**Line-following robot car kit for schools**

**Who it is for**
- Pupils of 10 to 14 who build and program their first robot in class. Education distributors sell it to schools in class sets.
- Teachers want a car that a pupil can finish without soldering, and can open again to see how it works.

**What it must do**
- Follow a line of dark tape, 15 mm wide, on a light floor.
- Notice a wall 200 mm ahead, whatever its colour.
- Reach 0.5 m/s on a smooth floor with fresh cells.
- Climb a 10° ramp.
- Turn about in a lane 400 mm wide.
- Look like a car from the side.

**Limits**
- At most 225 × 190 × 95 mm, to fit the trays that schools store kits in.
- At most 500 g with cells.
- Circuits covered while it drives, yet all within reach without tools.
- Switched, started and programmed with the cover shut. The controls take a finger push of 5 N.
- Dry rooms, 10 to 35 °C.

**What it must fit**
- AA cells (IEC LR6), 6 V in all.
- The schools' USB micro-B leads, whose plug has a grip of 10.6 × 7 mm.
- Lessons written for a controller on the UNO R3 pin pattern.

**Building it**
- Pupils have a screwdriver, a small spanner and their hands. No soldering and no liquid glue.

**Volume and maker**
- 5,000 kits a year.
- The maker produces electronics kits. Its moulds open in one straight line, without slides.
- It has no final assembly line, so kits leave as parts.

---

**What the ramp and the lane ask**

I design for a car of about 390 g, or 3.8 N. On a 10° ramp, gravity pulls back with 3.8 × 0.174 = 0.66 N. A sliding support under the nose may add 0.3 N. Two driven wheels then push 0.48 N each.

The lane decides the steering. With a wheelbase of 124 mm and 35° of lock, a steered car needs over 500 mm to turn about. A car that drives its two rear wheels in opposite directions turns about the middle of its axle. Its farthest point is the nose corner, 164 mm ahead and 63.5 mm to the side, which sweeps a circle of 352 mm.

Four driven wheels would also turn on the spot, but their tyres scrub sideways. The front motors would also take the width that the circuit boards need.

**A cover that is also the chassis**

A flat plate carries the parts but leaves the circuits open, so it needs a cover as well. A moulded tub with a lid has about 83,000 mm² of wall. At 2 mm in ABS that is 175 g, which brings the car close to 500 g. Its shaft holes and USB window lie in the side walls, so its mould would need slides.

I fold the whole body from one blank of 1.5 mm card, 190 × 127 × 55 mm when closed. One stroke of a steel-rule die cuts every hole and presses every crease, so openings in the walls need no further step.

Card is weak at its free edges, so both end walls roll over into double panels. They trap ears 34 mm long from the side walls. A tab 54 mm wide locks each inner panel into the floor, without glue.

The lid hinges on a crease along the left wall. Its tuck flap and rear dust flap reach down to 0.5 mm above the floor. Under a push on the switches, the lid sinks by that 0.5 mm and then rests on the floor through these flaps.

For looks, the lower arcs of two front wheels are cut from the floor and hang 13 mm below it on the side walls. Door mirrors fold out of the walls.

**Wheel size between speed and torque**

I buy two TT gear motors, 48:1, rated 200 rpm at 6 V. They give 0.078 N m at stall and 0.02 N m without a pause. With battery sag and drag I expect about 165 rpm.

- A 50 mm wheel would give 0.43 m/s, which is too slow.
- An 80 mm wheel would need 0.48 N × 40 mm = 0.019 N m on the ramp, which leaves only 4% in hand.
- At 63.5 mm the car runs about 0.55 m/s, and the ramp takes 0.015 N m.

The cells and motors sit near the axle, so the centre of mass lies about 22 mm behind the middle. The driven wheels carry (55 + 22) / 124 = 62% of the weight, or 2.4 N. The ramp then needs a friction of 0.96 / 2.4 = 0.4, which rubber should give on a clean floor. A bought steel ball castor, 18 mm high, carries the nose.

Each wheel overhangs the gearbox face by 15.5 mm and has no bearing of its own. Its share of 1.2 N bends the nylon shaft with 19 N mm, about 2 MPa across the flats.

**Hub and tyre as separate pieces**

The hub is injection moulded in ABS, with walls of 1.6 mm. All its openings run along the axle, so a two-plate mould is enough. Two small ribs in its socket are crushed by 0.05 mm each and take up the play on the shaft. I estimate 40 N to push a wheel on.

The tyre is compression moulded in natural rubber. Its bore is 1.2 mm smaller than its seat, and a bead at each side keeps it from walking off.

**Seeing the tape and the wall**

One sensor can't tell on which side it has lost the line, so there are two, with eyes 20 mm apart. The tape's edges lie 7.5 mm from its middle, so the middle of each eye is 2.5 mm outside the tape. The eyes sit 143 mm ahead of the axle, where 1° of wrong heading already shows.

They look at the floor from 5.6 mm. At the foot of the ramp they lose about 24 × 0.176 = 4.2 mm of that and still clear it. Their trimmers face up under windows in the floor, so pupils set them through the open lid.

Left bare under the nose, the sensor boards would miss the brief's need for covered circuits. Each has a push-on cap, injection moulded in ABS with walls of 1 mm, which closes it from below and rises to 1.3 mm under the car's floor. Two beads snap 0.3 mm over the board's edges and let go when pulled by hand. Slots below the beads let a two-plate mould form them. The eye looks out through an opening of 10.8 × 6.4 mm. The cap's underside is 8.8 mm above the ground. At the foot of the ramp its front edge loses 27 × 0.176 = 4.8 mm of that.

An infrared distance sensor depends on the wall's colour. I use a bought HC-SR04 ultrasonic module. It seats on the nose's inner panel, and a cable tie behind its board takes a bump on the cans.

**Six volts that sag**

Four AA cells lie in a flat holder between the motors, 2.7 mm clear of each inner shaft end. When they are down to 1.2 V each, I estimate a battery rail of 3.9 V in running and 2.5 V as both motors reverse. A 5 V regulator fed straight from that rail would reset the controller. The driver therefore steps the rail up to 6.6 V, from 2 V or more, for its gate drivers and the regulator.

The maker solders a 2 A resettable fuse between the holder's plus contact and its red lead. At the driver, it would leave a short in the leads or the rocker unguarded. Each motor has a fuse of its own, which holds 0.5 A.

A wheel held fast draws about 0.8 A, which may not open that fuse. The driver therefore measures each motor's current, and switches off a motor that draws over 0.45 A for 2 s, until the rocker is switched off. The rated torque takes only 0.38 A. With both wheels blocked on used cells, the rail is at 3.4 V, and each motor of 6 Ω still draws 3.4 / 6 = 0.57 A.

Controller, driver and line sensors are two-layer FR4 boards that leave the maker soldered. Controller and driver stand on 5 mm foam pads, which clear the solder tails; these stand at most 2.2 mm below the boards.

**Wires under a moving lid**

The boards and sensors connect by push-on jumper wires, and the motors and battery by screw terminals. Leads to the lid run along its crease, so that opening it mostly twists them.

The rocker snaps in from outside while the holder lies inside. Its two red leads therefore end in receptacles that are pushed on last. The controller lies across the car, with its USB socket at a 13 × 9 mm window in the left wall. That leaves 1 mm above and below the plug's grip, and 1.2 mm at its ends.

**The order in which pupils build it**

1. Thread the cable tie, fold the box, push in the ultrasonic module and draw the tie tight.
2. Screw the castor and line sensors under the floor, and push a cap on each sensor.
3. Bolt each motor to its wall with two M3 × 30 screws. A slot in the floor lets the spanner reach the lower nut.
4. Stretch on the tyres and push on the wheels.
5. Stick down the holder and boards, screw the motor and battery leads into the terminals, and plug in the jumper wires.
6. Fit the button and rocker, put in the cells and push on the red leads.

Cells and wires are reached by opening the lid.

**Check against the brief**

- Line of 15 mm: layout suits it; to be tested on a track.
- Wall at 200 mm: to be tested.
- 0.5 m/s: to be tested. I expect about 0.55 m/s with fresh cells, and the target needs 150 rpm under load. The car slows as the cells run down.
- 10° ramp: torque met, 0.015 of 0.02 N m. Grip to be tested.
- Lane of 400 mm: met, 352 mm.
- Looks like a car: met, with front wheels and mirrors cut from the card.
- Size: met, 202 × 171 × 82 mm over eyes, tyres, hubs and button, against 225 × 190 × 95 mm.
- 500 g: met by estimate, about 390 g. A box of dense card could bring it to about 430 g.
- Circuits covered: met for the two line sensors, by push-on caps. Missed for the controller and driver: where the front wheels are cut out, the floor is open under up to 12 mm of the controller's edge and 2 mm of the driver's, and the left mirror leaves a hole of 19.5 × 11 mm beside the controller's plugs. Card patches must close the holes that the wheels and this mirror leave. All circuits are within reach without tools.
- Switching, starting and programming with the lid shut: met. The 5 N push is to be tested.
- Dry rooms, 10 to 35 °C: to be tested; damp would soften the card.
- AA cells, USB plug and UNO pattern: met.
- No soldering or liquid glue: met. The screwdriver needs a cross end for the M3 screws and a slotted end for the terminals. The spanner fits the M3 nuts, so the button's 13 mm nut is tightened by hand.
- 5,000 a year: met. Each mould makes 2 × 5,000 = 10,000 parts, about 40 a working day.
- Moulds without slides: met. Hub and cap need two plates, and the soft tyre flexes out of its mould.
- Kits leave as parts: met, as pupils do all six steps above.

I know of some weak spots, which stay open:

- The jumper plugs are not keyed, so a pupil can misplace one. What each wrong place does to the circuits must be worked out, and harmful ones guarded against.
- Metal that bridges the holder's own contacts shorts the cells ahead of the fuse. The contacts need an insulating cover. Behind the fuse, the rocker is the only switch that cuts off the cells.
- A wheel held fast while its motor is set to a low speed may draw less than 0.45 A, and then isn't switched off. The driver's limit must fall with the set speed.
- The card front wheels hang 5 mm above the floor and will catch on door sills. I have yet to ask whether schools will cross any; if so, the arcs must be cut shallower.

design.py (build123d, millimetres) builds the pieces and their assembly, and ends with product, the parts list, where each made piece names the folder of its shop programs. Its other words: bodies: what moves as one, the first standing still; joins: how the copies of a body hold; joints: a tree, each at 0 in the pose drawn; holds_by: the pair that keeps a setting, or hand, or load; rolls: how it runs on the floor; cables: drawn only; order: each copy with the way it comes from, and how far; show: about six seconds of the product at work; slack: loose by nature, but captive; along: threaded on before the wire is fixed; in_place: wound, tied or threaded where it sits; limbs: a latch, tab or flap that bends as part of its piece; yearly: how many are made in a year; spec: the ratings, loads, sizes and flows of such a product; drives: what moves each axis. Part 1 of 2:

FILE: design.py
"""Two-wheeled teaching robot car whose folded card box is its chassis. +x is forward, +y left, z up."""

import math

from build123d import *


UP = (Align.CENTER, Align.CENTER, Align.MIN)
DOWN = (Align.CENTER, Align.CENTER, Align.MAX)
SIDES = (-1, 1)  # right, left

# Box: one blank of card, rolled ends and a tuck lid. Heights are from its underside.
BOX_L, BOX_W, BOX_H = 190, 127, 55
CARD = 1.5
CREASE = 1.5  # inside radius of every fold
FOLD = CREASE + CARD
PLAY = 0.25  # between panels that lie on each other
SLIT = 0.5  # between panels that meet edge on
FLOOR_X, FLOOR_Y = BOX_L / 2 - FOLD, BOX_W / 2 - FOLD  # where the floor's creases begin
CREST = BOX_H - FOLD  # where the top creases begin
WALL_H = CREST - SLIT
WALL_X = BOX_L / 2 - CARD - PLAY - FOLD  # where the ears' creases begin
EAR_L, EAR_R = 34, 5  # ears, trapped in the rolled ends
INNER_X = BOX_L / 2 - 2 * FOLD  # inside face of the rolled ends
INNER_Y = BOX_W / 2 - CARD - SLIT
INNER_CORNER = 3
LOCK_W, LOCK_OUT, LOCK_R = 54, 5, 2  # tab that locks each rolled end in the floor
LOCK_SLOT = (3, LOCK_W + 1)
LOCK_SLOT_X = INNER_X + CARD + PLAY - LOCK_SLOT[0] / 2
LID_X = INNER_X - SLIT
TUCK_Y = FLOOR_Y - CARD - SLIT  # where the tuck flap's crease begins
FLAP_L = CREST - CARD - SLIT  # the tuck flap and the rear dust flap come down on the floor as the lid is pressed shut
TUCK_BACK, TUCK_FRONT = -13, 42  # the tuck flap's foot runs from the motor's end to the dummy wheel
TUCK_SIDE, TUCK_R = 20, 10  # depth of its ends; the rear one stays above the motor
DUST_X = LID_X + PLAY - FOLD  # where the dust flaps' creases begin
DUST_W, DUST_TAPER = 2 * (TUCK_Y - SLIT), 10  # the taper swings clear of the right wall
DUST_L = {-1: FLAP_L, 1: 18}  # the rear one bears a push on the switches, the front one ends above the sonar
NOTCH_D = 20  # thumb notch in the right wall
MIRROR_X, MIRROR_Z = 10.5, 22  # root of the fold-out door mirrors
MIRROR_L, MIRROR_H, MIRROR_R, MIRROR_ANGLE = 19.5, 11, 4, 45
ARCH_X, ARCH_R, ARCH_DROP = 56, 36.5, 13  # lower arc of the dummy front wheel, cut out of the floor
ARCH_START = 25  # the side creases are cut through from here to the nose
CREASE_FLAT = math.pi / 2 * (CREASE + CARD / 2)  # a square fold, laid flat
ARCH_FLOOR_Y = FLOOR_Y + CREASE_FLAT - FOLD - ARCH_DROP + ARCH_R  # the arc's centre in the floor
AXLE_HOLE = 9.4  # pilots the ring round the motor's shaft
SCREW_HOLE = 3.4
PLUG_SLOT = (8, 3)  # a line sensor's three plugs fill it, and keep the sensor from turning
SPANNER_SLOT = (15, 5)  # under each motor's lower nut
TRIMMER_WINDOW = (12, 6)  # over a line sensor's trimmer and lamp
USB_WINDOW, USB_WINDOW_R = (13, 9), 2  # in the left wall, for the grip of a USB micro-B plug, 10.6 x 7

# Gear motor, TT type, 48:1
GEARBOX_L, GEARBOX_W, GEARBOX_T = 37.6, 22.5, 18.8
GEARBOX_NOSE = 11.3  # from the shaft to the round end
GEARBOX_HOLES, GEARBOX_HOLE_X, GEARBOX_HOLE = 17.5, 20.5, 3
GEARBOX_LUG, GEARBOX_PEG, GEARBOX_HOOK, GEARBOX_RING = 14.3, 11, 16, 9
SHAFT_D, SHAFT_FLAT, SHAFT_OUT = 5.4, 3.6, 9
CAN_D, CAN_FLAT, CAN_L, CAP_L = 20.2, 15.1, 18.7, 5  # size 130 motor
CAN_X = GEARBOX_NOSE - GEARBOX_L
CAP_X = CAN_X - CAN_L
TAG_X, TAG_Y, TAG_L = CAP_X - CAP_L / 2, 4, 2.5
STRAP_END = -53
MOTOR_GAP = 1  # under the gearbox, for its strap

# Axle and wheels. A wheel's z runs outward from its mid-plane.
AXLE_X, TRACK = -69, 155
TYRE_D, TYRE_W = 63.5, 15
AXLE_Z = TYRE_D / 2
AXLE_UP = CARD + MOTOR_GAP + GEARBOX_W / 2  # above the box's underside
RIDE = AXLE_Z - AXLE_UP
DECK, ROOF = RIDE + CARD, RIDE + BOX_H
MOTOR_Y = BOX_W / 2 - CARD  # the gearbox's outer face is bolted to the side wall
MOTOR_BOLT_X, MOTOR_BOLT_ZS = AXLE_X + GEARBOX_HOLE_X, [AXLE_UP + side * GEARBOX_HOLES / 2 for side in SIDES]  # black heads behind the wheel
CROWN, SHOULDER_R, BEAD = 0.6, 2.5, 2.5
PITCHES, TREAD_DEEP, GROOVE = 28, 0.7, 0.9
RIB_Z, KNEE_Z = 1.6, 4.2  # the grooves beside the centre rib, and where the cross grooves turn
SIPE, HOOK, SEAM = 0.7, 1.6, 0.5  # the seam is a fine groove round the centre rib
RIM_D, RIM_FACE, RIM_LIP = 54, 7.8, 3.5
BARREL_D, BARREL_Z = 58, TYRE_W / 2 - BEAD  # carries the tread
STRETCH = 1.2  # the tyre's bore is so much smaller, and grips with five times the stall torque
HUB_WALL, HUB_FILLET, DRAFT = 1.6, 0.4, 1
LEAN = math.tan(math.radians(DRAFT))
DISH_D, DISH_Z = 43, 4.5
DOME_D, DOME_Z = 18, 7
EYELETS, EYELET_D, EYELET_PCD, EYELET_DEEP = 8, 8.5, 30, 6.5
BOSS_D, BOSS_FLAT, BOSS_END = 9, 7.2, BOX_W / 2 + SLIT - TRACK / 2  # an even wall round the socket
SOCKET_D, SOCKET_FLAT, SOCKET_DRAFT = SHAFT_D + 0.1, SHAFT_FLAT + 0.1, 0.6  # clear of the TT motor's shaft
SOCKET_DEEP = MOTOR_Y + SHAFT_OUT - TRACK / 2 - BOSS_END  # the shaft's end stops on its shoulder
CRUSH, CRUSH_R, CRUSH_L = 0.05, 0.4, 5  # a rib on each flat takes the fit; the wheel goes on with about 40 N
HUB_RIBS, HUB_RIB, COLLAR = 4, 1, 0.9

# Ultrasonic module HC-SR04
EYE_D, EYE_L, EYE_PITCH, EYE_Z = 16, 12.5, 26, 21.5
EYE_MOUTH, EYE_HOLE = 12.6, 15.9
SONAR = (45, 20, 1.2)  # its board, which seats on the nose's inner panel
SONAR_PINS_Y, CRYSTAL_Y = -8, 7.3
CRYSTAL, CHIP, CHIP_PITCH = (11, 4.5, 3.5), (3.9, 8.7, 1.5), 14  # HC-49S between the cans, SOIC-14 on the back
TIE_W, TIE_T = 2.5, 1  # a cable tie behind the board takes a bump on the cans
SONAR_WINDOW = (SONAR[0] + 2 * (TIE_T + PLAY), 16.4)  # in the inner panel, for the cans and the tie
SONAR_RELIEF = (14, 21)  # for the crystal and the header's solder joints
TIE_POST, TIE_SLOT = 12, (3, 4)  # the tie loops round the card between the window and a slot at each side
TIE_SLOT_Y = SONAR_WINDOW[0] / 2 + TIE_POST + TIE_SLOT[0] / 2

# Rocker switch and start button, on the lid
SWITCH_X, BUTTON_Y = -75, -35
BEZEL = (31, 13, 2.5)
ROCKER_CUT, ROCKER_DEPTH = (28, 10.5), 15
ROCKER_L, ROCKER_W, ROCKER_END, ROCKER_MID, ROCKER_TILT = 22, 8.6, 6.2, 4.4, 4
ROCKER_PIVOT, ROCKER_THROW = 0, 16
ROCKER_TABS, TAB_L = (0, 9), 7.5
TAB_W, TAB_T, TAB_IN = 4.8, 0.8, 6.5  # IEC 61210 tabs, and how far they enter their receptacles
FLAG, FLAG_BARREL, FLAG_REACH = (4.4, 7.6, 12), 4, 11  # flag receptacle, crimped on each red lead by the maker
FLAG_WIRE_Z = TAB_IN - FLAG[2] + FLAG[0] / 2
BUTTON_D, BUTTON_H, BUTTON_FLUTES = 13, 4, 8
KNOB_D, KNOB_TOP, KNOB_TRAVEL = 8.5, 9, 1.5
BUTTON_THREAD, BUTTON_DEPTH, BUTTON_NUT, BUTTON_TABS, LUG_L = 10, 13, 13, (-2.5, 2.5), 5
BUTTON_HOLE = BUTTON_THREAD + 0.2

# Ball castor
CASTOR_X, CASTOR_HOLES, CASTOR_PLATE, CASTOR_CUP, BALL_D = 55, 38, 1, 20, 15

# Fasteners and foam tape
WASHER_D, WASHER_T = 9, 0.8  # ISO 7093, M3
MOTOR_WASHER_D, MOTOR_WASHER_T = 7, 0.5  # ISO 7089, M3
NUT_AF, NUT_H, NUT_RING = 5.5, 2.4, 1.6  # ISO 10511, M3, with a nylon ring
TAPE, PAD = 1, 5  # under the holder, and under the boards

# Holder for four AA cells (IEC LR6), which lie along the car; both leads leave at the front, away from the shafts
HOLDER_X = -56
HOLDER, HOLDER_WALL = (57.5, 63, 15), 1.2
CELL_D, CELL_L, CELL_PITCH, CELLS = 14.3, 50.3, 15.3, 4
CELL_Z = HOLDER_WALL + CELL_D / 2
CELL_YS = [(k - (CELLS - 1) / 2) * CELL_PITCH for k in range(CELLS)]
CELL_WAYS = [-1, 1, -1, 1]  # where each plus pole points
BAY_D, CRADLE = 14.6, 2.9  # each bay reaches so far above its cell's middle, and snaps round it
CONTACT_T, STUD = 0.4, 0.6
CELL_TIP = HOLDER[0] / 2 - HOLDER_WALL - CONTACT_T - STUD
HOLDER_TAPE = (40, 40)
FUSE = (13, 6, 2)  # resettable, 2 A, in its sleeve; the maker solders it between the plus contact and the red lead

# Connectors
PCB, PITCH, PIN, PIN_HOLE, TAIL = 1.6, 2.54, 0.64, 1, 3
GRIP = PIN - 0.04  # opening of a spring contact
STRIP_W, STRIP_H, BAR_H, PIN_OUT, PLUG_H = 2.5, 8.5, 2.5, 6, 14
POLE, TERMINAL_H, TERMINAL_FRONT, TERMINAL_BACK, TERMINAL_HOLE, WIRE_Z = 5, 10, 4, 3.6, 1.3, 3.6

# Controller: outline, holes and sockets of the UNO R3 pattern, from its corner; USB at x = 0
UNO_OUTLINE = [(0, 0), (66, 0), (66, 2.5), (68.6, 5.1), (68.6, 37.8), (66, 40.4), (66, 51.8), (64.5, 53.3), (0, 53.3)]
UNO_HOLES, MOUNT_HOLE = [(13.97, 2.54), (15.24, 50.8), (66.04, 7.62), (66.04, 35.56)], 3.2
UNO_SOCKETS = {  # first pin, and the signals from there along +x
    "J1": ((27.94, 2.54), ["NC", "IOREF", "RESET", "3V3", "5V", "GND", "GND2", "VIN"]),
    "J2": ((50.8, 2.54), ["A0", "A1", "A2", "A3", "A4", "A5"]),
    "J3": ((18.8, 50.8), ["SCL", "SDA", "AREF", "GND3", "D13", "D12", "D11", "D10", "D9", "D8"]),
    "J4": ((45.72, 50.8), ["D7", "D6", "D5", "D4", "D3", "D2", "D1", "D0"]),
    "J5": ((4, 9), ["5V_L", "5V_S", "5V_R", "GND_L", "GND_S", "GND_R"]),  # supply for the three sensors; a slip of one pin reverses none
}
UNO_AT, UNO_PAD, UNO_PAD_AT = (-2, 60), (56, 30), (37, 27)  # it lies across the car, its USB socket at the left wall
USB_Y, USB_Z = 38, 1.3  # the socket's middle, along the board's edge and above its face
USB_AT = (UNO_AT[0] + USB_Y, CARD + PAD + PCB + USB_Z)  # on the wall

# Motor driver, from its middle
DRIVER, DRIVER_AT, DRIVER_PAD, BOARD_R = (55, 35), (29.5, -32), (36, 24), 1.5
TERMINAL_X, TERMINAL_YS = -23, (11.2, 0, -11.2)  # left motor, battery, right motor
DRIVER_HEADER_X, DRIVER_SIGNALS = 24.5, ["M1A", "M1B", "M2A", "M2B", "GND", "5V"]

# Line sensor, from its middle; its reflex coupler faces the floor, its trimmer and lamp face up
SENSOR, SENSOR_X, SENSOR_GAUGE, SPACER_D, SPACER_H = (32, 14), 74, 20, 6, 3
SENSOR_EYE_X, SENSOR_HOLE_X, SENSOR_TRIMMER_X, SENSOR_HEADER_X = -11.5, -4, 3.8, 14.5
SENSOR_EYE_H, SENSOR_PEGS, SENSOR_PEG_HOLE = 7, 3.8, 2.5  # TCRT5000, which clips into two holes and looks at the track from 5.6
SENSOR_Z = RIDE - WASHER_T - SPACER_H - PCB
SENSOR_SIGNALS = ["5V", "GND", "OUT"]
SENSOR_Y = SENSOR_GAUGE / 2 - SENSOR_EYE_X

# Cap of a line sensor, pushed on from below
EYE_OPENING = (6.4, 10.8)  # for the TCRT5000, 5.8 x 10.2
COVER_WALL, COVER_GAP, COVER_DEEP = 1, 0.2, 2.8  # clear of the sensor screw's head
SNAP, SNAP_L, SNAP_SLOT = 0.3, 6, (8, 1.5)  # a bead over each long edge of the board, and the slot that lets the mould in under it


def row(count, pitch=PITCH):
    """Places of a row about its middle."""
    return [(k - (count - 1) / 2) * pitch for k in range(count)]


def crease(plane, centre, start, sweep=90):
    """The section through one fold of the card."""
    with BuildSketch(plane) as section:
        with BuildLine():
            inside = CenterArc(centre, CREASE, start, sweep)
            outside = CenterArc(centre, FOLD, start, sweep)
            Line(inside @ 0, outside @ 0)
            Line(inside @ 1, outside @ 1)
        make_face()
    return section.sketch


def floor_openings():
    """Slots (x, y, length, width) and screw holes (x, y) in the floor."""
    slots = [(side * LOCK_SLOT_X, 0, *LOCK_SLOT) for side in SIDES]
    slots += [(SENSOR_X, side * (SENSOR_Y + SENSOR_TRIMMER_X), *TRIMMER_WINDOW) for side in SIDES]
    slots += [(SENSOR_X, side * (SENSOR_Y + SENSOR_HEADER_X), *PLUG_SLOT) for side in SIDES]
    slots += [(MOTOR_BOLT_X, side * (MOTOR_Y - GEARBOX_T - NUT_H / 2), *SPANNER_SLOT) for side in SIDES]
    holes = [(CASTOR_X, side * CASTOR_HOLES / 2) for side in SIDES]
    holes += [(SENSOR_X, side * (SENSOR_Y + SENSOR_HOLE_X)) for side in SIDES]
    return slots, holes


def tuck_corners():
    """The tuck flap's rounded corners (x, depth below its crease), from front to rear."""
    return [(LID_X, TUCK_SIDE), (TUCK_FRONT, FLAP_L), (TUCK_BACK, FLAP_L), (TUCK_BACK, TUCK_SIDE), (-LID_X, TUCK_SIDE)]


def make_box():
    slots, holes = floor_openings()
    foot = (Align.CENTER, Align.MIN)
    head = (Align.CENTER, Align.MAX)
    with BuildPart() as box:
        # right wall, with the arc of its dummy wheel
        with BuildSketch(Plane.XZ.offset(BOX_W / 2)):
            with Locations((ARCH_X, ARCH_R - ARCH_DROP)):
                Circle(ARCH_R)
            with Locations((ARCH_X, 0)):
                Rectangle(2 * ARCH_R, 2 * ARCH_R, align=foot, mode=Mode.SUBTRACT)
            Polygon((-WALL_X, FOLD), (ARCH_START + SLIT, FOLD), (ARCH_START + SLIT, 0), (WALL_X, 0), (WALL_X, WALL_H), (-WALL_X, WALL_H), align=None)
            with Locations((AXLE_X, AXLE_UP)):
                Circle(AXLE_HOLE / 2, mode=Mode.SUBTRACT)
            with Locations(*[(MOTOR_BOLT_X, z) for z in MOTOR_BOLT_ZS]):
                Circle(SCREW_HOLE / 2, mode=Mode.SUBTRACT)
            with Locations((MIRROR_X - MIRROR_L / 2, MIRROR_Z)):
                add(mirror_outline(MIRROR_L), mode=Mode.SUBTRACT)
        extrude(amount=-CARD)
        extrude(crease(Plane.YZ.offset(-WALL_X), (-FLOOR_Y, FOLD), 180), amount=WALL_X + ARCH_START, dir=(1, 0, 0))
        # door mirror
        hinge = Vector(MIRROR_X, -BOX_W / 2 - CREASE, MIRROR_Z)
        extrude(crease(Plane.XY.offset(MIRROR_Z), (hinge.X, hinge.Y), 90, MIRROR_ANGLE), amount=MIRROR_H / 2, both=True)
        out = Vector(0, 1, 0).rotate(Axis.Z, MIRROR_ANGLE)
        straight = MIRROR_L - CREASE_FLAT * MIRROR_ANGLE / 90
        with BuildSketch(Plane(hinge + out * FOLD, Vector(1, 0, 0).rotate(Axis.Z, MIRROR_ANGLE), -out)):
            with Locations((-straight / 2, 0)):
                add(mirror_outline(straight))
        extrude(amount=CARD)
        # ears
        for end, start in ((1, 270), (-1, 180)):
            extrude(crease(Plane.XY.offset(FOLD), (end * WALL_X, -FLOOR_Y), start), amount=WALL_H - FOLD, dir=(0, 0, 1))
            with BuildSketch(Plane.YZ.offset(end * (WALL_X + CREASE))) as ear:
                with Locations((-FLOOR_Y, FOLD)):
                    Rectangle(EAR_L, WALL_H - FOLD, align=Align.MIN)
                fillet(ear.vertices().group_by(Axis.X)[-1], EAR_R)
            extrude(amount=end * CARD)
        mirror(about=Plane.XZ)
        with BuildSketch(Plane.XZ.offset(BOX_W / 2)):
            with Locations((0, WALL_H)):
                Circle(NOTCH_D / 2)
        extrude(amount=-CARD, mode=Mode.SUBTRACT)
        with BuildSketch(Plane.XZ.offset(-BOX_W / 2)):
            with Locations(USB_AT):
                RectangleRounded(*USB_WINDOW, USB_WINDOW_R)
        extrude(amount=CARD, mode=Mode.SUBTRACT)
        # floor
        with BuildSketch():
            Rectangle(2 * FLOOR_X, 2 * FLOOR_Y)
            with Locations(*[(ARCH_X, side * ARCH_FLOOR_Y) for side in SIDES]):
                Circle(ARCH_R + SLIT, mode=Mode.SUBTRACT)
            for x, y, length, width in slots:
                with Locations((x, y)):
                    RectangleRounded(length, width, SLIT, mode=Mode.SUBTRACT)
            with Locations(*holes):
                Circle(SCREW_HOLE / 2, mode=Mode.SUBTRACT)
        extrude(amount=CARD)
        # rolled ends: outer panel, roll, and inner panel with its lock tab
        for end in SIDES:
            extrude(crease(Plane.XZ, (end * FLOOR_X, FOLD), 270, end * 90), amount=BOX_W / 2, both=True)
            with Locations((end * (BOX_L - CARD) / 2, 0, FOLD)):
                Box(CARD, BOX_W, CREST - FOLD, align=UP)
            extrude(crease(Plane.XZ, (end * FLOOR_X, CREST), 0, 180), amount=BOX_W / 2, both=True)
            with BuildSketch(Plane.YZ.offset(end * INNER_X)) as inner:
                with Locations((0, CREST)):
                    Rectangle(2 * INNER_Y, CREST - CARD - PLAY, align=head)
                    chamfer(inner.vertices().group_by(Axis.Y)[0], INNER_CORNER)
                    Rectangle(LOCK_W, CREST + LOCK_OUT, align=head)
                fillet(inner.vertices().group_by(Axis.Y)[0], LOCK_R)
            extrude(amount=end * CARD)
        # seat of the sonar
        with BuildSketch(Plane.YZ.offset(BOX_L / 2)):
            with Locations(*[(y, EYE_Z) for y in row(2, EYE_PITCH)]):
                Circle(EYE_HOLE / 2)
        extrude(amount=-CARD, mode=Mode.SUBTRACT)
        with BuildSketch(Plane.YZ.offset(INNER_X)) as seat:
            with Locations((0, EYE_Z)):
                Rectangle(*SONAR_WINDOW)
                Rectangle(*SONAR_RELIEF)
                with GridLocations(2 * TIE_SLOT_Y, 0, 2, 1):
                    Rectangle(*TIE_SLOT)
            fillet(seat.vertices(), SLIT)
        extrude(amount=CARD, mode=Mode.SUBTRACT)
        # lid, on a crease along the left wall
        with Locations((0, (BOX_W - CARD) / 2, WALL_H)):
            Box(2 * LID_X, CARD, SLIT, align=UP)
        extrude(crease(Plane.YZ, (FLOOR_Y, CREST), 0), amount=LID_X, both=True)
        with BuildSketch(Plane.XY.offset(BOX_H)):
            with Locations((0, -TUCK_Y)):
                Rectangle(2 * LID_X, TUCK_Y + FLOOR_Y, align=foot)
            with Locations(*[(end * (DUST_X + FOLD), 0) for end in SIDES]):
                Rectangle(2 * FOLD, DUST_W + 2 * SLIT, mode=Mode.SUBTRACT)
            with Locations((SWITCH_X, 0)):
                Rectangle(*ROCKER_CUT, rotation=90, mode=Mode.SUBTRACT)
            with Locations((SWITCH_X, BUTTON_Y)):
                Circle(BUTTON_HOLE / 2, mode=Mode.SUBTRACT)
        extrude(amount=-CARD)
        # tuck flap; it and the dust flaps spring against the walls and keep the lid shut, but are drawn square
        extrude(crease(Plane.YZ, (-TUCK_Y, CREST), 90), amount=LID_X, both=True)
        with BuildSketch(Plane.XZ.offset(TUCK_Y + CREASE)) as tuck:
            Polygon((-LID_X, CREST), *[(x, CREST - depth) for x, depth in reversed(tuck_corners())], (LID_X, CREST), align=None)
            fillet(tuck.vertices().sort_by(Axis.Y)[:-2], TUCK_R)
        extrude(amount=CARD)
        # dust flaps
        for end in SIDES:
            extrude(crease(Plane.XZ, (end * DUST_X, CREST), 90, -end * 90), amount=DUST_W / 2, both=True)
            with BuildSketch(Plane.YZ.offset(end * (DUST_X + CREASE))):
                tip = DUST_W / 2 - DUST_TAPER
                Polygon((-DUST_W / 2, CREST), (-tip, CREST - DUST_L[end]), (tip, CREST - DUST_L[end]), (DUST_W / 2, CREST), align=None)
            extrude(amount=end * CARD)
    return box.part


def mirror_outline(length):
    """A door mirror, its round end toward -x."""
    with BuildSketch() as outline:
        Rectangle(length, MIRROR_H)
        fillet(outline.vertices().group_by(Axis.X)[0], MIRROR_R)
    return outline.sketch


def hub_face():
    """Half section of all that lies within the hub's outer face and barrel."""
    rim, barrel = RIM_D / 2, BARREL_D / 2
    with BuildSketch(Plane.XZ) as section:
        with BuildLine():
            Polyline((0, DOME_Z), (0, -BARREL_Z), (barrel + BARREL_Z * LEAN, -BARREL_Z), (barrel - BARREL_Z * LEAN, BARREL_Z), (rim, BARREL_Z), (rim - 0.1, RIM_FACE), (rim - RIM_LIP, RIM_FACE), (DISH_D / 2, DISH_Z), (DOME_D / 2, DISH_Z), (DOME_D / 2 - 2, DOME_Z), close=True)
        make_face()
        fillet([*section.vertices().group_by(Axis.Y)[-1], section.vertices().sort_by(Axis.X)[-2]], 1.2)
        fillet([v for v in section.vertices() if abs(v.Y - DOME_Z) < 1e-6 and v.X > 1], 4)
        fillet([v for v in section.vertices() if abs(v.X - DISH_D / 2) < 1e-6], 1)
    return section.sketch


def hub_eyelets():
    """The eight drafted openings in the dish."""
    with BuildPart() as eyelets:
        with Locations((0, 0, DISH_Z - EYELET_DEEP)):
            with PolarLocations(EYELET_PCD / 2, EYELETS, 180 / EYELETS):
                Cone(EYELET_D / 2 - 0.15, EYELET_D / 2 + 0.02, EYELET_DEEP + 1, align=UP)
    return eyelets.part


def hub_ribs():
    """Ribs under the dome, from the boss to the collars."""
    inner, outer = BOSS_FLAT / 2 - 0.3, (EYELET_PCD - EYELET_D) / 2 - 0.5
    with BuildPart() as ribs:
        with BuildSketch():
            with PolarLocations((inner + outer) / 2, HUB_RIBS, 180 / EYELETS):
                Rectangle(outer - inner, HUB_RIB)
        extrude(amount=DOME_Z, taper=-DRAFT)
        with BuildSketch(Plane.XZ):
            Polygon((0, DOME_Z - HUB_WALL / 2), (DOME_D / 2 - 2.8, DOME_Z - HUB_WALL / 2), (DOME_D / 2 - 0.4, DISH_Z - HUB_WALL / 2), (DOME_D, DISH_Z - HUB_WALL / 2), (DOME_D, -1), (0, -1), align=None)
        revolve(axis=Axis.Z, mode=Mode.INTERSECT)
    return ribs.part


def make_hub():
    rim, barrel = RIM_D / 2 - HUB_WALL, BARREL_D / 2 - HUB_WALL
    step, lip, dish, dome = (z - HUB_WALL for z in (BARREL_Z, RIM_FACE, DISH_Z, DOME_Z))
    with BuildPart() as hub:
        revolve(hub_face(), Axis.Z)
        # cored from the inner side, round the boss
        with BuildSketch(Plane.XZ) as hollow:
            with BuildLine():
                Polyline((0, BOSS_END), (barrel - BOSS_END * LEAN, BOSS_END), (barrel - step * LEAN, step), (rim, step), (rim - 0.1, lip), (RIM_D / 2 - RIM_LIP + 0.7, lip), (DISH_D / 2 + 0.8, dish), (DOME_D / 2 - 0.8, dish), (DOME_D / 2 - 3.2, dome), (0, dome), close=True)
            make_face()
            fillet([v for v in hollow.vertices() if v.X > 1 and v.Y > 0], HUB_FILLET)
        revolve(axis=Axis.Z, mode=Mode.SUBTRACT)
        with BuildSketch(Plane.XY.offset(BOSS_END)):
            Circle(BOSS_D / 2)
            Rectangle(BOSS_FLAT, BOSS_D, mode=Mode.INTERSECT)
        extrude(amount=dome - BOSS_END, taper=-SOCKET_DRAFT)
        # collars behind the openings, and ribs from them to the boss
        collar = EYELET_D / 2 + COLLAR
        with Locations((0, 0, DISH_Z - EYELET_DEEP)):
            with PolarLocations(EYELET_PCD / 2, EYELETS, 180 / EYELETS):
                Cone(collar, collar + 0.15, EYELET_DEEP - 0.5, align=UP)
        add(hub_ribs())
        add(hub_eyelets(), mode=Mode.SUBTRACT)
        # socket for the motor's shaft, with its lead-in; the core pin runs on behind its shoulder
        ease = 2 * SOCKET_DEEP * math.tan(math.radians(SOCKET_DRAFT))
        for z, more in ((BOSS_END, ease), (BOSS_END + SOCKET_DEEP, 0)):
            with BuildSketch(Plane.XY.offset(z)):
                Circle((SOCKET_D + more) / 2)
                Rectangle(SOCKET_FLAT + more, BOSS_D, mode=Mode.INTERSECT)
        loft(mode=Mode.SUBTRACT)
        with Locations((0, 0, BOSS_END + SOCKET_DEEP - CRUSH_L)):  # crush ribs, without draft, each behind a ramp
            with GridLocations(SHAFT_FLAT + 2 * (CRUSH_R - CRUSH), 0, 2, 1):
                Cylinder(CRUSH_R, CRUSH_L, align=UP)
                Cone(CRUSH_R / 4, CRUSH_R, 1, align=DOWN)
        with Locations((0, 0, BOSS_END)):
            Cone(SOCKET_D / 2 + 0.4, SOCKET_FLAT / 2 - 0.2, 1, align=UP, mode=Mode.SUBTRACT)
        with BuildSketch(Plane.XY.offset(BOSS_END + SOCKET_DEEP)):
            SlotOverall(SHAFT_D - 0.6, SHAFT_FLAT - 0.3, rotation=90)
        extrude(amount=dome - BOSS_END - SOCKET_DEEP, taper=DRAFT, mode=Mode.SUBTRACT)
    return hub.part


def tyre_section():
    """Half section of the smooth tyre: a crowned band with a bead at each side."""
    crest, half = TYRE_D / 2, TYRE_W / 2
    seat, bed = (RIM_D - STRETCH) / 2, (BARREL_D - STRETCH) / 2
    with BuildSketch(Plane.XZ) as section:
        with BuildLine():
            side = [(crest, RIB_Z), (crest - CROWN, half), (seat, half), (seat, BARREL_Z), (bed, BARREL_Z)]
            Polyline(*side, *[(r, -z) for r, z in reversed(side)], close=True)
        make_face()
        fillet(section.vertices().group_by(Axis.X)[-2], SHOULDER_R)
        fillet([v for v in section.vertices() if abs(v.X - bed) < 1e-6], 1)
        with Locations((crest, RIB_Z), (crest, -RIB_Z)):
            Rectangle(2 * TREAD_DEEP + 0.2, GROOVE, mode=Mode.SUBTRACT)
        with Locations((crest, 0)):
            Rectangle(2 * SEAM, SEAM, mode=Mode.SUBTRACT)
    return section.sketch


def tread_cuts():
    """One pitch of one shoulder: a slanted groove, and a hooked sipe in the block beside it."""
    pitch, edge, bottom = math.pi * TYRE_D / PITCHES, TYRE_W / 2 + 1, TYRE_D / 2 - TREAD_DEEP
    slant, sipe = 0.3 * pitch, 0.4 - pitch / 2
    with BuildPart() as cuts:
        with BuildSketch(Plane.YZ.offset(bottom - 4)):
            Polygon((slant, RIB_Z), (slant + GROOVE, RIB_Z), (1.3 * GROOVE, KNEE_Z), (1.5 * GROOVE, edge), (0, edge), (0, KNEE_Z), align=None)
            Polygon((sipe - HOOK, KNEE_Z - SIPE), (sipe + SIPE, KNEE_Z - SIPE), (sipe + SIPE, edge), (sipe, edge), (sipe, KNEE_Z), (sipe - HOOK, KNEE_Z), align=None)
        extrude(amount=6)
        with BuildSketch(Plane.XZ):  # the carcass under the blocks
            Polygon((0, 0), (bottom, 0), (bottom - 0.4, BARREL_Z + 0.5), (bottom - 3.4, edge + 0.2), (0, edge + 0.2), align=None)
        revolve(axis=Axis.Z, mode=Mode.SUBTRACT)
    return cuts.part


def make_tyre():
    cuts = tread_cuts()
    with BuildPart() as tyre:
        revolve(tyre_section(), Axis.Z)
        with PolarLocations(0, PITCHES):
            with Locations(Rot(0, 0, 0), Rot(0, 0, 180 / PITCHES) * Rot(180, 0, 0)):
                add(cuts, mode=Mode.SUBTRACT)
    return tyre.part


# Gear motor: its inner broad side lies on z = 0, the wheel is at +z, the can at -x.
def make_gearbox():
    mid = GEARBOX_T / 2
    with BuildPart() as case:
        with Locations((GEARBOX_NOSE - GEARBOX_L / 2, 0, mid)):
            Box(GEARBOX_L, GEARBOX_W, GEARBOX_T)
        fillet(case.edges().filter_by(Axis.Z).group_by(Axis.X)[-1], 5)
        fillet(case.edges().filter_by(Axis.Z).group_by(Axis.X)[0], 1.5)
        chamfer(case.faces().sort_by(Axis.Z)[-1].edges() + case.faces().sort_by(Axis.Z)[0].edges(), 0.5)
        with BuildSketch(Plane.XY.offset(mid + 2)):
            with Locations((GEARBOX_NOSE - GEARBOX_L / 2, 0)):
                Rectangle(50, 50)
                RectangleRounded(GEARBOX_L - 0.6, GEARBOX_W - 0.6, 4.7, mode=Mode.SUBTRACT)
        extrude(amount=0.3, mode=Mode.SUBTRACT)  # seam of the two halves
        with Locations((GEARBOX_LUG - 3, 0, mid)):
            Box(6, 5.4, 3)
        with Locations((GEARBOX_LUG, 0, mid)):
            Cylinder(2.7, 3)
            Cylinder(GEARBOX_HOLE / 2, 4, mode=Mode.SUBTRACT)
        with Locations((0, 0, GEARBOX_T)):
            Cylinder(GEARBOX_RING / 2, 0.8, align=UP)  # ring round the shaft
        with Locations((-GEARBOX_PEG, 0, 0)):
            Cylinder(2, 2, align=DOWN)
        with Locations(*[(-GEARBOX_HOOK, y, mid) for y in row(2, GEARBOX_W - 0.2)]):
            Box(2, 1.8, 3)  # hooks for the strap
        with Locations(*[(-GEARBOX_HOLE_X, y, mid) for y in row(2, GEARBOX_HOLES)]):
            Hole(GEARBOX_HOLE / 2)
        Hole(SHAFT_D / 2 + 0.1)  # plain bearings
    return case.part


def can_section(x):
    with BuildSketch(Plane((x, 0, GEARBOX_T / 2), (0, 1, 0), (1, 0, 0))) as section:
        Circle(CAN_D / 2)
        Rectangle(CAN_D, CAN_FLAT, mode=Mode.INTERSECT)
    return section.sketch


def make_motor_can():
    with BuildPart() as can:
        extrude(can_section(CAN_X), amount=-CAN_L)
        with Locations(*[(CAN_X - CAN_L / 2, y, GEARBOX_T / 2 + z) for y in row(2, 7) for z in row(2, CAN_FLAT)]):
            Box(6, 1.6, 0.8, mode=Mode.SUBTRACT)  # lances that hold the magnets
    return can.part


def make_motor_cap():
    with BuildPart() as cap:
        extrude(can_section(CAP_X), amount=-CAP_L)
        fillet(cap.faces().sort_by(Axis.X)[0].edges(), 1)
        with BuildSketch(Plane((CAP_X - CAP_L, 0, GEARBOX_T / 2), (0, 1, 0), (1, 0, 0))):
            Circle(5)  # rear bearing
        extrude(amount=STRAP_END + 1 - CAP_X + CAP_L)
    return cap.part


def make_motor_tags():
    with BuildPart() as tags:
        with Locations(*[(TAG_X, side * TAG_Y, (GEARBOX_T - CAN_FLAT) / 2) for side in SIDES]):
            Box(0.4, 2.2, TAG_L, align=DOWN)
    return tags.part


def make_motor_strap():
    with BuildPart() as strap:
        with Locations((STRAP_END, 0, GEARBOX_T / 2)):
            Box(2 - GEARBOX_HOOK - STRAP_END, GEARBOX_W + 1.8, 5.4, align=(Align.MIN, Align.CENTER, Align.CENTER))
        fillet(strap.edges().filter_by(Axis.Z).group_by(Axis.X)[0], 3)
        with BuildSketch(Plane.XY):
            with Locations((STRAP_END + 31, 0)):
                RectangleRounded(60, GEARBOX_W + 0.2, 2)
            with Locations((-GEARBOX_HOOK, 0)):
                Rectangle(2.4, GEARBOX_W + 0.1)
        extrude(amount=GEARBOX_T, mode=Mode.SUBTRACT)
        with Locations((-GEARBOX_HOOK, 0, GEARBOX_T / 2)):
            Box(2.4, GEARBOX_W + 4, 3.4, mode=Mode.SUBTRACT)  # windows that catch the hooks
    return strap.part


def make_motor_shaft():
    with BuildPart() as shaft:
        with BuildSketch(Plane.XY.offset(-SHAFT_OUT)):
            Circle(SHAFT_D / 2)
            Rectangle(SHAFT_FLAT, SHAFT_D, mode=Mode.INTERSECT)
        extrude(amount=GEARBOX_T + 2 * SHAFT_OUT)
        Cylinder(SHAFT_D / 2, GEARBOX_T, align=UP)  # round in its bearings
        with Locations((0, 0, GEARBOX_T + SHAFT_OUT), (0, 0, -SHAFT_OUT)):
            Cylinder(0.9, 14, mode=Mode.SUBTRACT)
    return shaft.part


def make_cable_tie():
    """Drawn tight round the two posts of the nose, both its runs behind the sonar. z = 0 is the face of the sonar's board."""
    chip, post = CHIP_PITCH + CHIP[0] / 2 + PLAY, SONAR_WINDOW[0] / 2
    back, corner, gap = -SONAR[2] - CHIP[2] - TIE_T, -SONAR[2] - TIE_T, 0.1
    half = [(chip, back), (post, corner), (post, CARD), (post + TIE_POST, CARD), (post + TIE_POST, 0), (post, corner - gap), (chip, back - gap)]
    with BuildPart() as tie:
        with BuildSketch(Plane.XZ):
            inside = Polygon(*reversed(half), *[(-x, z) for x, z in half], align=None)
            offset(amount=TIE_T)
            add(inside, mode=Mode.SUBTRACT)
        extrude(amount=TIE_W / 2, both=True)
        with BuildSketch(Plane.XY.offset(back - gap)):
            RectangleRounded(5, 4.7, 1)  # head
        extrude(amount=-3.6)
    return tie.part


def make_tape(size, thick):
    with BuildPart() as tape:
        Box(*size, thick, align=UP)
    return tape.part


# Ball castor: its flange seats on z = 0, the ball looks down.
def make_castor_cup():
    centre = BALL_D / 2 - RIDE
    with BuildPart() as cup:
        with BuildSketch():
            Circle(CASTOR_CUP / 2 + 2)
            with Locations(*[(0, y) for y in row(2, CASTOR_HOLES)]):
                Circle(5)
            make_hull()
            with Locations(*[(0, y) for y in row(2, CASTOR_HOLES)]):
                Circle(SCREW_HOLE / 2, mode=Mode.SUBTRACT)
        extrude(amount=-CASTOR_PLATE)
        Cylinder(CASTOR_CUP / 2, 4 - centre, align=DOWN)
        fillet(cup.edges().sort_by(Axis.Z)[0], 3)
        with Locations((0, 0, centre)):
            Sphere(BALL_D / 2 + 0.1, mode=Mode.SUBTRACT)
    return cup.part


def make_castor_ball():
    with BuildPart() as ball:
        Sphere(BALL_D / 2)
    return ball.part


# Cell holder: the cells lie along its x, and both leads leave at +x.
def make_holder():
    length, width, high = HOLDER
    with BuildPart() as tray:
        Box(*HOLDER, align=UP)
        fillet(tray.edges().filter_by(Axis.Z), 1)
        with Locations((0, 0, CELL_Z + CRADLE)):
            Box(length - 2 * HOLDER_WALL, (CELLS - 1) * CELL_PITCH + BAY_D, high, align=UP, mode=Mode.SUBTRACT)
        with Locations(*[Location((0, y, HOLDER_WALL + BAY_D / 2), (0, 90, 0)) for y in CELL_YS]):
            Cylinder(BAY_D / 2, length - 2 * HOLDER_WALL, mode=Mode.SUBTRACT)
        with Locations(*[(x, 0, HOLDER_WALL + 2) for x in row(2, length - 2 * HOLDER_WALL - 1)]):
            Box(1, (CELLS - 1) * CELL_PITCH, high, align=UP, mode=Mode.SUBTRACT)  # seats of the contacts
        with Locations((0, 0, CELL_Z + 1)):
            Box(length / 2, 2 * width, high, align=UP, mode=Mode.SUBTRACT)  # room for fingers
        with Locations(*[Location((length / 2, y, CELL_Z), (0, 90, 0)) for y in (CELL_YS[0], CELL_YS[-1])]):
            Cylinder(1, 4, mode=Mode.SUBTRACT)
    return tray.part


def make_holder_spring():
    """A conical coil on its plate, z = 0."""
    # It is about 8 long when free, and is drawn as fitted, 0.3 into its cell
    wire, gap = 0.6, 2 * CELL_TIP + STUD - CELL_L
    high = gap + 0.3 - wire
    coil = Helix(pitch=high / 3, height=high, radius=3.8, center=(0, 0, wire / 2), cone_angle=-20)
    with BuildPart() as spring:
        with BuildSketch(Plane(coil @ 0, z_dir=coil % 0)):
            Circle(wire / 2)
        sweep(path=Wire([coil.edge().trim(k / 6, (k + 1) / 6) for k in range(6)]), is_frenet=True)
    return spring.part


def make_holder_contacts():
    wall = HOLDER[0] / 2 - HOLDER_WALL
    links = [(1, 0, 0), (-1, 0, 1), (1, 1, 2), (-1, 2, 3), (1, 3, 3)]  # end, and the cells that each plate joins in series
    with BuildPart() as contacts:
        for end, first, last in links:
            with BuildSketch(Plane.YZ.offset(end * wall)):
                with Locations(((CELL_YS[first] + CELL_YS[last]) / 2, CELL_Z)):
                    RectangleRounded(CELL_YS[last] - CELL_YS[first] + 9, 9, 3)
            extrude(amount=-end * CONTACT_T)
        with Locations(*[Location((way * CELL_TIP, y, CELL_Z), (0, 90 * way, 0)) for y, way in zip(CELL_YS, CELL_WAYS)]):
            Cylinder(2, STUD, align=UP)
        with Locations(*[Location((wall, y, CELL_Z), (0, 90, 0)) for y in (CELL_YS[0], CELL_YS[-1])]):
            Cylinder(1, HOLDER_WALL + 0.5, align=UP)  # rivets that take the leads
    return contacts.part


def make_holder_fuse():
    """Flat, with a tab on each face; it seats on the plus contact's rivet, z = 0."""
    with BuildPart() as fuse:
        Box(*FUSE, align=UP)
        fillet(fuse.edges().filter_by(Axis.Z), 1)
    return fuse.part


def make_cell():
    with BuildPart() as cell:
        Cylinder(CELL_D / 2, CELL_L - 1.2, align=UP)
        chamfer(cell.edges().filter_by(GeomType.CIRCLE), 0.4)
        Cylinder(2.55, CELL_L, align=UP)
    return cell.part


# Rocker switch: its bezel seats on z = 0, and the rocker tips about y.
def make_rocker_housing():
    length, width = ROCKER_CUT
    with BuildPart() as housing:
        Box(*BEZEL, align=UP)
        fillet(housing.edges().filter_by(Axis.Z), 0.8)
        chamfer(housing.faces().sort_by(Axis.Z)[-1].edges(), 0.5)
        Box(length - 0.2, width - 0.2, ROCKER_DEPTH, align=DOWN)
        with BuildSketch(Plane.XZ):  # snap wings
            Polygon((length / 2 - 0.2, -CARD), (length / 2 - 0.2, -10), (length / 2 + 0.6, -CARD - 0.6), (length / 2 + 0.6, -CARD), align=None)
            mirror(about=Plane.YZ)
        extrude(amount=3, both=True)
        with Locations((0, 0, -5)):
            Box(ROCKER_L + 2, ROCKER_W + 0.4, 10, align=UP, mode=Mode.SUBTRACT)
        with Locations(Location((0, 0, ROCKER_PIVOT), (90, 0, 0))):
            Cylinder(0.85, width, mode=Mode.SUBTRACT)
    return housing.part


def make_rocker_tabs():
    with BuildPart() as tabs:
        with Locations(*[(x, 0, -ROCKER_DEPTH) for x in ROCKER_TABS]):
            Box(TAB_T, TAB_W, TAB_L, align=DOWN)
    return tabs.part


def make_tab_receptacle():
    """The tab's tip lies at z = 0, and the lead leaves toward -y."""
    with BuildPart() as flag:
        with Locations((0, 0, TAB_IN)):
            Box(*FLAG, align=DOWN)
        fillet(flag.edges().filter_by(Axis.Z), 1)
        with BuildSketch(Plane.XZ):
            with Locations((0, FLAG_WIRE_Z)):
                Circle(FLAG_BARREL / 2)
        extrude(amount=FLAG_REACH)
        Box(TAB_T - 0.04, TAB_W + 0.2, TAB_IN, align=UP, mode=Mode.SUBTRACT)  # spring contact
        with BuildSketch(Plane.XY.offset(TAB_IN)):
            Rectangle(TAB_T + 1.6, TAB_W + 1.6)
        extrude(amount=-0.8, taper=45, mode=Mode.SUBTRACT)  # leads the tab in
    return flag.part


def make_rocker():
    half = ROCKER_L / 2
    with BuildPart() as rocker:
        with BuildSketch(Plane.XZ):
            with BuildLine():
                ThreePointArc((1 - half, ROCKER_END), (0, ROCKER_MID), (half - 1, ROCKER_END))
                Polyline((half - 1, ROCKER_END), (half, 2), (half, -2), (-half, -2), (-half, 2), (1 - half, ROCKER_END))
            make_face()
        extrude(amount=ROCKER_W / 2, both=True)
        fillet(rocker.edges().filter_by(Axis.Y).group_by(Axis.Z)[-1], 0.4)
        Cylinder(0.8, ROCKER_CUT[1] - 0.4, rotation=(90, 0, 0))  # pivots
    return rocker.part


# Push button: its bezel seats on z = 0.
def make_button_body():
    with BuildPart() as body:
        Cylinder(BUTTON_D / 2, BUTTON_H, align=UP)
        chamfer(body.edges().sort_by(Axis.Z)[-1], 0.7)
        with Locations((0, 0, 1)):
            with PolarLocations(BUTTON_D / 2 + 1.6, BUTTON_FLUTES):
                Cylinder(2, BUTTON_H, align=UP, mode=Mode.SUBTRACT)
        Cylinder(BUTTON_THREAD / 2, BUTTON_DEPTH - 5, align=DOWN)
        Cylinder(BUTTON_THREAD / 2 - 0.6, BUTTON_DEPTH, align=DOWN)
        with Locations((0, 0, 0.5)):
            Cylinder(KNOB_D / 2 + 0.1, BUTTON_H, align=UP, mode=Mode.SUBTRACT)
    return body.part


def make_button_knob():
    with BuildPart() as knob:
        with Locations((0, 0, 0.5 + KNOB_TRAVEL)):
            Cylinder(KNOB_D / 2, KNOB_TOP - 0.5 - KNOB_TRAVEL, align=UP)
        fillet(knob.edges().sort_by(Axis.Z)[-1], 2.5)
    return knob.part


def make_button_lugs():
    with BuildPart() as lugs:
        with Locations(*[(0, y, -BUTTON_DEPTH) for y in BUTTON_TABS]):
            Box(2.2, 0.5, LUG_L, align=DOWN)
    return lugs.part


def make_button_nut():
    with BuildPart() as nut:
        with BuildSketch(Plane.XY.offset(-CARD)):
            RegularPolygon(BUTTON_NUT / 2, 6, major_radius=False, rotation=30)
            Circle(BUTTON_THREAD / 2, mode=Mode.SUBTRACT)
        extrude(amount=-2)
    return nut.part


# Ultrasonic module: the board's face is z = 0, and the cans look along +z.
def make_sonar_board():
    length, width, thick = SONAR
    with BuildPart() as board:
        Box(*SONAR, align=DOWN)
        with GridLocations(length - 4, width - 3.5, 2, 2):
            Hole(1)
        with Locations(*[(x, SONAR_PINS_Y) for x in row(4)]):
            Hole(PIN_HOLE / 2)
        with Locations(*[(x, 1, -thick) for x in row(3, CHIP_PITCH)]):
            Box(*CHIP, align=DOWN)  # amplifier, controller and transmitter chips
        with BuildSketch():
            with Locations((0, CRYSTAL_Y)):
                SlotOverall(*CRYSTAL[:2])
        extrude(amount=CRYSTAL[2])
    return board.part


def make_sonar_can():
    with BuildPart() as can:
        Cylinder(EYE_D / 2, EYE_L, align=UP)
        fillet(can.edges().sort_by(Axis.Z)[-1], 0.6)
        with Locations((0, 0, EYE_L)):
            Cylinder(EYE_MOUTH / 2, 1, align=DOWN, mode=Mode.SUBTRACT)
        add(make_sonar_mesh(), mode=Mode.SUBTRACT)  # the lip is rolled over the mesh
    return can.part


def make_sonar_mesh():
    with BuildPart() as mesh:
        with Locations((0, 0, EYE_L - 1)):
            Cylinder(EYE_MOUTH / 2 + 0.6, 0.6, align=UP)
    return mesh.part


# Connectors stand on their board's face, z = 0, with their pins in a row along x.
def make_socket_strip(count):
    with BuildPart() as strip:
        Box(count * PITCH, STRIP_W, STRIP_H, align=UP)
        with Locations(*[(x, 0, STRIP_H) for x in row(count)]):
            Box(GRIP, GRIP, PIN_OUT + 0.5, align=DOWN, mode=Mode.SUBTRACT)
        add(make_socket_tails(count), mode=Mode.SUBTRACT)
        with BuildSketch(Plane.XY.offset(STRIP_H)):
            with GridLocations(PITCH, 0, count, 1):
                Rectangle(2 * PIN, 2 * PIN)
        extrude(amount=-0.4, taper=45, mode=Mode.SUBTRACT)  # leads the pin in
    return strip.part


def make_socket_tails(count):
    with BuildPart() as tails:
        with GridLocations(PITCH, 0, count, 1):
            with Locations((0, 0, 0.6)):
                Box(0.6, 0.6, TAIL + 0.6, align=DOWN)
                Box(0.6, 1.5, 1, align=UP)  # heel, anchored in the strip
    return tails.part


def make_header_bar(count):
    with BuildPart() as bar:
        Box(count * PITCH, STRIP_W, BAR_H, align=UP)
        with GridLocations(PITCH, 0, count, 1):
            Box(PIN, PIN, BAR_H, align=UP, mode=Mode.SUBTRACT)
    return bar.part


def make_header_pins(count):
    with BuildPart() as pins:
        with Locations(*[(x, 0, -TAIL) for x in row(count)]):
            Box(PIN, PIN, TAIL + BAR_H + PIN_OUT, align=UP)
    return pins.part


def make_jumper_end(male):
    """A jumper wire's housing; it seats on z = 0, and the wire leaves at the top."""
    with BuildPart() as end:
        Box(STRIP_W, STRIP_W, PLUG_H, align=UP)
        with Locations((0, STRIP_W / 2, 7)):
            Box(1.4, 0.8, 3, mode=Mode.SUBTRACT)  # window of the contact's latch
        if male:
            Box(PIN, PIN, PIN_OUT, align=DOWN)
        else:
            Box(GRIP, GRIP, PIN_OUT + 0.5, align=UP, mode=Mode.SUBTRACT)
    return end.part

def make_terminal_housing():
    """Two poles; the wires enter from -y."""
    with BuildPart() as housing:
        with BuildSketch(Plane.YZ):
            Polygon((-TERMINAL_FRONT, 0), (TERMINAL_BACK, 0), (TERMINAL_BACK, 6.4), (TERMINAL_BACK - 0.4, TERMINAL_H), (1.4 - TERMINAL_FRONT, TERMINAL_H), (-TERMINAL_FRONT, 6.4), align=None)
        extrude(amount=POLE, both=True)
        with GridLocations(POLE, 0, 2, 1):
            with Locations((0, -TERMINAL_FRONT, 1.2)):
                Box(3.8, TERMINAL_FRONT + 2.4, 5.2, align=(Align.CENTER, Align.MIN, Align.MIN), mode=Mode.SUBTRACT)
            with Locations((0, 0, 6)):
                Cylinder(1.9, TERMINAL_H, align=UP, mode=Mode.SUBTRACT)
            Cylinder(0.55, 4, mode=Mode.SUBTRACT)
    return housing.part


def make_terminal_clamps():
    with BuildPart() as clamps:
        with GridLocations(POLE, 0, 2, 1):
            with Locations((0, 0, 1.2)):
                Box(3.8, 4.8, 5.2, align=UP)
            with Locations((0, 0, WIRE_Z)):
                Box(2.4, 6, 3.2, mode=Mode.SUBTRACT)  # the wire's way
            with Locations((0, 0, 1.2)):
                Cylinder(0.5, 5, align=DOWN)  # solder pin
            with Locations((0, 0, 4.3)):
                Cylinder(1.25, 2.1, align=UP)  # screw
            with Locations((0, 0, 6.4)):
                Cylinder(1.8, 1.8, align=UP)
            with Locations((0, 0, 8.2)):
                Box(4, 0.6, 1.6, mode=Mode.SUBTRACT)
    return clamps.part


# Circuit boards, bare, with the holes of the connectors that are pieces of their own.
def uno_pins():
    """Where each signal of the controller's sockets lies on the board."""
    return {signal: (x + k * PITCH, y) for (x, y), signals in UNO_SOCKETS.values() for k, signal in enumerate(signals)}


def make_controller():
    with BuildPart() as board:
        with BuildSketch():
            Polygon(*UNO_OUTLINE, align=None)
            with Locations(*UNO_HOLES):
                Circle(MOUNT_HOLE / 2, mode=Mode.SUBTRACT)
            with Locations(*uno_pins().values()):
                Circle(PIN_HOLE / 2, mode=Mode.SUBTRACT)
        extrude(amount=PCB)
    return board.part


def make_driver():
    with BuildPart() as board:
        with BuildSketch():
            RectangleRounded(*DRIVER, BOARD_R)
            with Locations(*[(TERMINAL_X, y + pole) for y in TERMINAL_YS for pole in row(2, POLE)]):
                Circle(TERMINAL_HOLE / 2, mode=Mode.SUBTRACT)
            with Locations(*[(DRIVER_HEADER_X, y) for y in row(len(DRIVER_SIGNALS))]):
                Circle(PIN_HOLE / 2, mode=Mode.SUBTRACT)
        extrude(amount=PCB)
    return board.part


def make_line_sensor():
    with BuildPart() as board:
        with BuildSketch():
            RectangleRounded(*SENSOR, BOARD_R)
            with Locations((SENSOR_HOLE_X, 0)):
                Circle(MOUNT_HOLE / 2, mode=Mode.SUBTRACT)
            with Locations(*[(SENSOR_EYE_X + x, 0) for x in row(2, SENSOR_PEGS)]):
                Circle(SENSOR_PEG_HOLE / 2, mode=Mode.SUBTRACT)
            with Locations(*[(SENSOR_HEADER_X, y) for y in row(len(SENSOR_SIGNALS))]):
                Circle(PIN_HOLE / 2, mode=Mode.SUBTRACT)
        extrude(amount=PCB)
    return board.part


def make_sensor_cap():
    """The underside of the sensor's board is z = 0."""
    length, width = SENSOR
    edge, bottom, top = width / 2, -COVER_DEEP - COVER_WALL, PCB + BAR_H
    with BuildPart() as cover:
        for z, more, mode in ((bottom, COVER_GAP + COVER_WALL, Mode.ADD), (-COVER_DEEP, COVER_GAP, Mode.SUBTRACT)):
            with BuildSketch(Plane.XY.offset(z)):
                RectangleRounded(length + 2 * more, width + 2 * more, BOARD_R + more)
            extrude(amount=top - z, taper=-DRAFT, mode=mode)
        with BuildSketch(Plane.XY.offset(bottom)):
            with Locations((SENSOR_EYE_X, 0)):
                Rectangle(*EYE_OPENING)
            with Locations(*[(0, side * (edge + COVER_GAP + 0.1 - SNAP_SLOT[1] / 2)) for side in SIDES]):
                Rectangle(*SNAP_SLOT)
        extrude(amount=PCB - bottom, mode=Mode.SUBTRACT)
        with Locations((0, 0, -COVER_DEEP)):
            with GridLocations(length - 1.4, width - 1.4, 2, 2):
                Cylinder(1, COVER_DEEP, align=UP)  # posts that stop on the board's corners
        with BuildSketch(Plane.YZ):  # snap beads, sloped on both sides
            Polygon((edge + 0.7, PCB - 0.65), (edge + 0.7, PCB + 2.35), (edge - SNAP, PCB + 0.05 + SNAP), align=None)
            mirror(about=Plane.YZ)
        extrude(amount=SNAP_L / 2, both=True)
    return cover.part


def make_screw(length):
    """ISO 7045, M3."""
    with BuildPart() as screw:
        Cylinder(2.8, 2.4, align=UP)
        fillet(screw.edges().sort_by(Axis.Z)[-1], 1.3)
        Cylinder(1.5, length, align=DOWN)
        with Locations((0, 0, 2.4)):
            Box(3, 0.7, 1.4, align=DOWN, mode=Mode.SUBTRACT)
            Box(0.7, 3, 1.4, align=DOWN, mode=Mode.SUBTRACT)
    return screw.part


def make_nut():
    with BuildPart() as nut:
        with BuildSketch():
            RegularPolygon(NUT_AF / 2, 6, major_radius=False)
        extrude(amount=NUT_H)
        with Locations((0, 0, NUT_H)):
            Cone(2.6, 2.2, NUT_RING, align=UP)
        Hole(1.5)
    return nut.part


def make_ring(outside, high):
    """A washer or spacer for M3."""
    with BuildPart() as ring:
        Cylinder(outside / 2, high, align=UP)
        Hole(MOUNT_HOLE / 2)
    return ring.part


def place(origin, x_dir=(1, 0, 0), z_dir=(0, 0, 1)):
    return Plane(origin, x_dir, z_dir).location


# Where the units sit in the car; of a pair, the right one comes first.
MOTORS = [place((AXLE_X, side * (MOTOR_Y - GEARBOX_T), AXLE_Z), (-1, 0, 0), (0, side, 0)) for side in SIDES]
WHEELS = [place((AXLE_X, side * TRACK / 2, AXLE_Z), (-1, 0, 0), (0, side, 0)) for side in SIDES]
MOTOR_BOLTS = [place((MOTOR_BOLT_X, side * BOX_W / 2, RIDE + z), z_dir=(0, side, 0)) for side in SIDES for z in MOTOR_BOLT_ZS]
TRAY = place((HOLDER_X, 0, DECK + TAPE))
FUSE_SEAT = TRAY * place((HOLDER[0] / 2 + 0.5, CELL_YS[-1], CELL_Z), (0, 1, 0), (1, 0, 0))
ROCKER_SEAT = place((SWITCH_X, 0, ROOF), (0, 1, 0))
FLAGS = [ROCKER_SEAT * Pos(x, 0, -ROCKER_DEPTH - TAB_L) for x in ROCKER_TABS]
BUTTON_SEAT = place((SWITCH_X, BUTTON_Y, ROOF))
SONAR_SEAT = place((INNER_X, 0, RIDE + EYE_Z), (0, 1, 0), (1, 0, 0))
SONAR_HEADER = SONAR_SEAT * place((0, SONAR_PINS_Y, -SONAR[2]), z_dir=(0, 0, -1))
EYES = [SONAR_SEAT * Pos(x, 0) for x in row(2, EYE_PITCH)]
UNO = place((*UNO_AT, DECK + PAD), (0, -1, 0))
SOCKETS = {name: UNO * Pos(x + (len(signals) - 1) * PITCH / 2, y, PCB) for name, ((x, y), signals) in UNO_SOCKETS.items()}
DRIVE = place((*DRIVER_AT, DECK + PAD))
DRIVER_HEADER = DRIVE * place((DRIVER_HEADER_X, 0, PCB), (0, 1, 0))
TERMINALS = [DRIVE * place((TERMINAL_X, y, PCB), (0, -1, 0)) for y in TERMINAL_YS]
SENSORS = [place((SENSOR_X, side * SENSOR_Y, SENSOR_Z), (0, side, 0)) for side in SIDES]
SENSOR_HEADERS = [sensor * place((SENSOR_HEADER_X, 0, PCB), (0, 1, 0)) for sensor in SENSORS]
CASTOR_BOLTS = [(CASTOR_X, y) for y in row(2, CASTOR_HOLES)]
SENSOR_BOLTS = [(SENSOR_X, side * (SENSOR_Y + SENSOR_HOLE_X)) for side in SIDES]

# Jumper wires: header, its pins, and for each pin the controller's signal and the wire's colour.
JUMPERS = [
    (DRIVER_HEADER, "Driver header pins-1", [("D3", "orange"), ("D9", "yellow"), ("D10", "green"), ("D11", "blue"), ("GND", "black"), ("5V", "red")]),
    (SONAR_HEADER, "Sonar header pins-1", [("5V_S", "red"), ("D5", "purple"), ("D4", "grey"), ("GND_S", "black")]),
    (SENSOR_HEADERS[0], "Sensor header pins-1", [("5V_R", "red"), ("GND_R", "black"), ("A0", "white")]),
    (SENSOR_HEADERS[1], "Sensor header pins-2", [("5V_L", "red"), ("GND_L", "black"), ("A1", "brown")]),
]
BUTTON_SIGNALS = [("D2", "blue"), ("GND3", "black")]
WIRES = [(header * Pos(x, 0, BAR_H), pins, signal, colour) for header, pins, ends in JUMPERS for x, (signal, colour) in zip(row(len(ends)), ends)]
PLUGS = {signal: UNO * Pos(*uno_pins()[signal], PCB + STRIP_H) for signal in [wire[2] for wire in WIRES] + [signal for signal, _ in BUTTON_SIGNALS]}

if __name__ == "__main__":
    hub, tyre, cell = make_hub(), make_tyre(), make_cell()
    gearbox, can, cap, tags, strap, shaft = make_gearbox(), make_motor_can(), make_motor_cap(), make_motor_tags(), make_motor_strap(), make_motor_shaft()
    eye, mesh, sensor, cover = make_sonar_can(), make_sonar_mesh(), make_line_sensor(), make_sensor_cap()
    strips, tails = ({count: make(count) for count in (6, 8, 10)} for make in (make_socket_strip, make_socket_tails))
    bar, pins, plug, receptacle = make_header_bar(3), make_header_pins(3), make_jumper_end(True), make_jumper_end(False)
    terminal, clamps, spring = make_terminal_housing(), make_terminal_clamps(), make_holder_spring()
    short, long, nut, washer, spacer = make_screw(8), make_screw(12), make_nut(), make_ring(WASHER_D, WASHER_T), make_ring(SPACER_D, SPACER_H)
    motor_screw, motor_washer = make_screw(30), make_ring(MOTOR_WASHER_D, MOTOR_WASHER_T)
    assembly = Compound(children=[
        Pos(0, 0, RIDE) * make_box(),  # Box-1
        *[at * hub for at in WHEELS],  # Wheel hub
        *[at * tyre for at in WHEELS],  # Tyre
        *[at * gearbox for at in MOTORS],  # Gearbox
        *[at * can for at in MOTORS],  # Motor can
        *[at * cap for at in MOTORS],  # Motor end cap
        *[at * tags for at in MOTORS],  # Motor tags
        *[at * strap for at in MOTORS],  # Motor strap
        *[at * shaft for at in MOTORS],  # Output shaft
        *[at * Pos(0, 0, MOTOR_WASHER_T) * motor_screw for at in MOTOR_BOLTS],  # Motor screw
        *[at * motor_washer for at in MOTOR_BOLTS],  # Motor washer
        Pos(CASTOR_X, 0, RIDE) * make_castor_cup(),  # Castor cup-1
        Pos(CASTOR_X, 0, BALL_D / 2) * make_castor_ball(),  # Castor ball-1
        *[Pos(*at, DECK + WASHER_T) * short for at in CASTOR_BOLTS],  # Castor screw
        *[place((*at, SENSOR_Z), z_dir=(0, 0, -1)) * long for at in SENSOR_BOLTS],  # Sensor screw
        *[Pos(*at, DECK) * washer for at in CASTOR_BOLTS + SENSOR_BOLTS],  # Washer
        *[Pos(*at, RIDE - WASHER_T) * washer for at in SENSOR_BOLTS],  # Washer
        *[place((*at, RIDE - CASTOR_PLATE), z_dir=(0, 0, -1)) * nut for at in CASTOR_BOLTS],  # Nut
        *[Pos(*at, DECK + WASHER_T) * nut for at in SENSOR_BOLTS],  # Nut
        *[at * place((0, 0, -CARD - GEARBOX_T), z_dir=(0, 0, -1)) * nut for at in MOTOR_BOLTS],  # Nut
        *[Pos(*at, SENSOR_Z + PCB) * spacer for at in SENSOR_BOLTS],  # Spacer
        *[at * sensor for at in SENSORS],  # Line sensor board
        *[at * bar for at in SENSOR_HEADERS],  # Sensor header
        *[at * pins for at in SENSOR_HEADERS],  # Sensor header pins
        *[at * cover for at in SENSORS],  # Sensor cap
        Pos(HOLDER_X, 0, DECK) * make_tape(HOLDER_TAPE, TAPE),  # Holder tape-1
        TRAY * make_holder(),  # Cell holder-1
        TRAY * make_holder_contacts(),  # Holder contacts-1
        FUSE_SEAT * make_holder_fuse(),  # Holder fuse-1
